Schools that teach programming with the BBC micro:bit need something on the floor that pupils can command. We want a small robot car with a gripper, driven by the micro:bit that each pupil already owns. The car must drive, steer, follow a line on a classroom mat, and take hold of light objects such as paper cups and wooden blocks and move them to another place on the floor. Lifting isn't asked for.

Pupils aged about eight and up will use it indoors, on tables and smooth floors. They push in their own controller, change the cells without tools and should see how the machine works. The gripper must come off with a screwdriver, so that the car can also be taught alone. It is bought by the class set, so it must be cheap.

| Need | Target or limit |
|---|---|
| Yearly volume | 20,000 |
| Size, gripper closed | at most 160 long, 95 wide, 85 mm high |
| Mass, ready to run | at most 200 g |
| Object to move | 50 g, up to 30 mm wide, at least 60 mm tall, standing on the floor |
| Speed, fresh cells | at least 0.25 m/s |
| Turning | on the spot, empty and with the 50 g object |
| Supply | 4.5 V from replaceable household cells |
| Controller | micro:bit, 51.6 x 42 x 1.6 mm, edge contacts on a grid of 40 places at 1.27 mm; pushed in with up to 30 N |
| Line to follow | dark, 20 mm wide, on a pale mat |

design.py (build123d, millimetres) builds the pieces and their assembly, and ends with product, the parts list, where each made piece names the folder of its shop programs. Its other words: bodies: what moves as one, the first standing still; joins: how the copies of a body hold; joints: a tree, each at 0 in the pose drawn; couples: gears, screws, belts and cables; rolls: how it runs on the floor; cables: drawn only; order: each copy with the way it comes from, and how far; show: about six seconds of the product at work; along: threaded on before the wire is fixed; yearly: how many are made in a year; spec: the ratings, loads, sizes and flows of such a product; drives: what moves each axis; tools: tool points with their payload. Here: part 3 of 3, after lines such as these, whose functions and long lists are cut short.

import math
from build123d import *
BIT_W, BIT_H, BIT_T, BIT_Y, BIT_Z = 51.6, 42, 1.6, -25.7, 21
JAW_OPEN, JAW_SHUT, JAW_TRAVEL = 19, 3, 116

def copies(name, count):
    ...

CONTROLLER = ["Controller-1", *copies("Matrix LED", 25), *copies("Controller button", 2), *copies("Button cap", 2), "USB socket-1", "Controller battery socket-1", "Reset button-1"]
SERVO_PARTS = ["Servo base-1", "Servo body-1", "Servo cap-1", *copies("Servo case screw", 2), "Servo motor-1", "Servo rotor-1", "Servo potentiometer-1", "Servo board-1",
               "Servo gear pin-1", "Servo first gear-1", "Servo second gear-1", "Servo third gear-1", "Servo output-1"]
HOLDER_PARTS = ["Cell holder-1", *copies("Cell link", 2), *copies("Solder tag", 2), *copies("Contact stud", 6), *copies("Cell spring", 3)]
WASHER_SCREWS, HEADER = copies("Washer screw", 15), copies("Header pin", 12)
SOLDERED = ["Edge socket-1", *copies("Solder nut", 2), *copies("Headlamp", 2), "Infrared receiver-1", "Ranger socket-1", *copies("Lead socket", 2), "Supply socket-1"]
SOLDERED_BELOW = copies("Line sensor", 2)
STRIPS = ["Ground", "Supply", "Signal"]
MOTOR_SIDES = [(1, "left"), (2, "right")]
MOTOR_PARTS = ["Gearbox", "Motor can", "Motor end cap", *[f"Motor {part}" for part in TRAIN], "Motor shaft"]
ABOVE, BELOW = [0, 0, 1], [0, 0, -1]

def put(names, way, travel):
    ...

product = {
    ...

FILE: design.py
    "order": [
        {"put": ["Chassis board-1"]},
        put(SOLDERED, ABOVE, 15),
        put(SOLDERED_BELOW, BELOW, 10),
        *[put([f"{strip} strip-{k + 1}" for strip in STRIPS] + HEADER[6 * k:6 * k + 6], ABOVE, 15) for k in (0, 1)],
        {"group": "nose", "steps": [{"put": ["Roller bracket-1"]}, put("Roller-1", [0, -1, 0], 20), put("Roller pin-1", [1, 0, 0], 35)]},
        put("@nose", BELOW, 15),
        put(["Tapping screw-5", "Tapping screw-6"], ABOVE, 20),
        *[step for k, side in MOTOR_SIDES for step in (
            {"group": f"{side} drive", "steps": [{"put": [f"Motor cover-{k}"]}, put([f"{part}-{k}" for part in MOTOR_PARTS], BELOW, 15)]},
            put(f"@{side} drive", ABOVE, 20),
            put([f"Tapping screw-{2 * k - 1}", f"Tapping screw-{2 * k}"], BELOW, 15))],
        {"group": "left tyre and hub", "steps": [{"put": ["Wheel hub-1"]}, put("Tyre-1", [1, 0, 0], 15)]},
        put("@left tyre and hub", [1, 0, 0], 15),
        {"group": "right tyre and hub", "steps": [{"put": ["Wheel hub-2"]}, put("Tyre-2", [-1, 0, 0], 15)]},
        put("@right tyre and hub", [-1, 0, 0], 15),
        put(copies("Lead plug", 2), ABOVE, 15),
        put(HOLDER_PARTS, ABOVE, 25),
        put(copies("Holder screw", 2), ABOVE, 20),
        put("Supply plug-1", ABOVE, 20),
        put(copies("Short standoff", 2), ABOVE, 15),
        {"group": "servo jaw", "steps": [
            {"put": ["Servo forearm-1"]},
            put(["Jaw spacer-1", "Jaw spacer-2"], ABOVE, 10),
            put("Horn-1", ABOVE, 10),
            put(WASHER_SCREWS[4:6], BELOW, 10),
            put("Upper arm-1", ABOVE, 10),
            put(WASHER_SCREWS[0:2], ABOVE, 10)]},
        {"group": "driven jaw", "steps": [
            {"put": ["Driven forearm-1"]},
            put("Pivot bush-1", BELOW, 10),
            put(["Jaw spacer-3", "Jaw spacer-4"], ABOVE, 10),
            put("Upper arm-2", ABOVE, 10),
            put(WASHER_SCREWS[2:4], ABOVE, 10)]},
        {"group": "pincer top", "steps": [
            {"put": ["Top panel-1"]},
            put(SERVO_PARTS, ABOVE, 20),
            put(copies("Servo screw", 2), ABOVE, 25),
            put("@servo jaw", BELOW, 15),
            put("Servo screw-3", BELOW, 10)]},
        {"group": "pincer base", "steps": [
            {"put": ["Bottom panel-1"]},
            put("Pivot post-1", ABOVE, 10),
            put("@driven jaw", ABOVE, 15),
            put(WASHER_SCREWS[6], ABOVE, 15),
            put(copies("Long standoff", 3), ABOVE, 20),
            put(WASHER_SCREWS[7:10], BELOW, 10)]},
        put("@pincer base", ABOVE, 25),
        put(WASHER_SCREWS[13:], ABOVE, 30),
        put("@pincer top", ABOVE, 25),
        put(WASHER_SCREWS[10:13], ABOVE, 25),
        put("Servo plug-1", ABOVE, 20),
        put(CONTROLLER, ABOVE, 50),
        put("Cell-2", ABOVE, 30),
        put(["Cell-1", "Cell-3"], ABOVE, 30),
    ],
    "show": [
        {"move": {"left jaw": 40}, "seconds": 0.8},
        {"move": {"roll": 90}, "seconds": 1.5},
        {"move": {"left jaw": JAW_SHUT - JAW_OPEN}, "seconds": 0.9},
        {"light": True, "seconds": 0.4},
        {"move": {"roll": 0}, "seconds": 1.5},
        {"move": {"left jaw": 0}, "seconds": 0.8},
    ],
    "spec": {
        "grams": 175,  # summed from its units: an estimate
        "volts": 4.5,
        "work": [{"drive": "left jaw", "by": "motor", "out": "right jaw", "travel": JAW_TRAVEL, "newtons": 60, "rated": 135}],
        "loads": [{"joint": "left jaw", "newton_metres": 0.165}, *[{"joint": f"{side} wheel", "newton_metres": 0.11} for _, side in MOTOR_SIDES],  # stalled
                  {"on": "Controller-1", "newtons": 30, "way": BELOW, "at": [0, BIT_Y, BIT_Z + BIT_H]}],  # pushed into its socket
    },
}
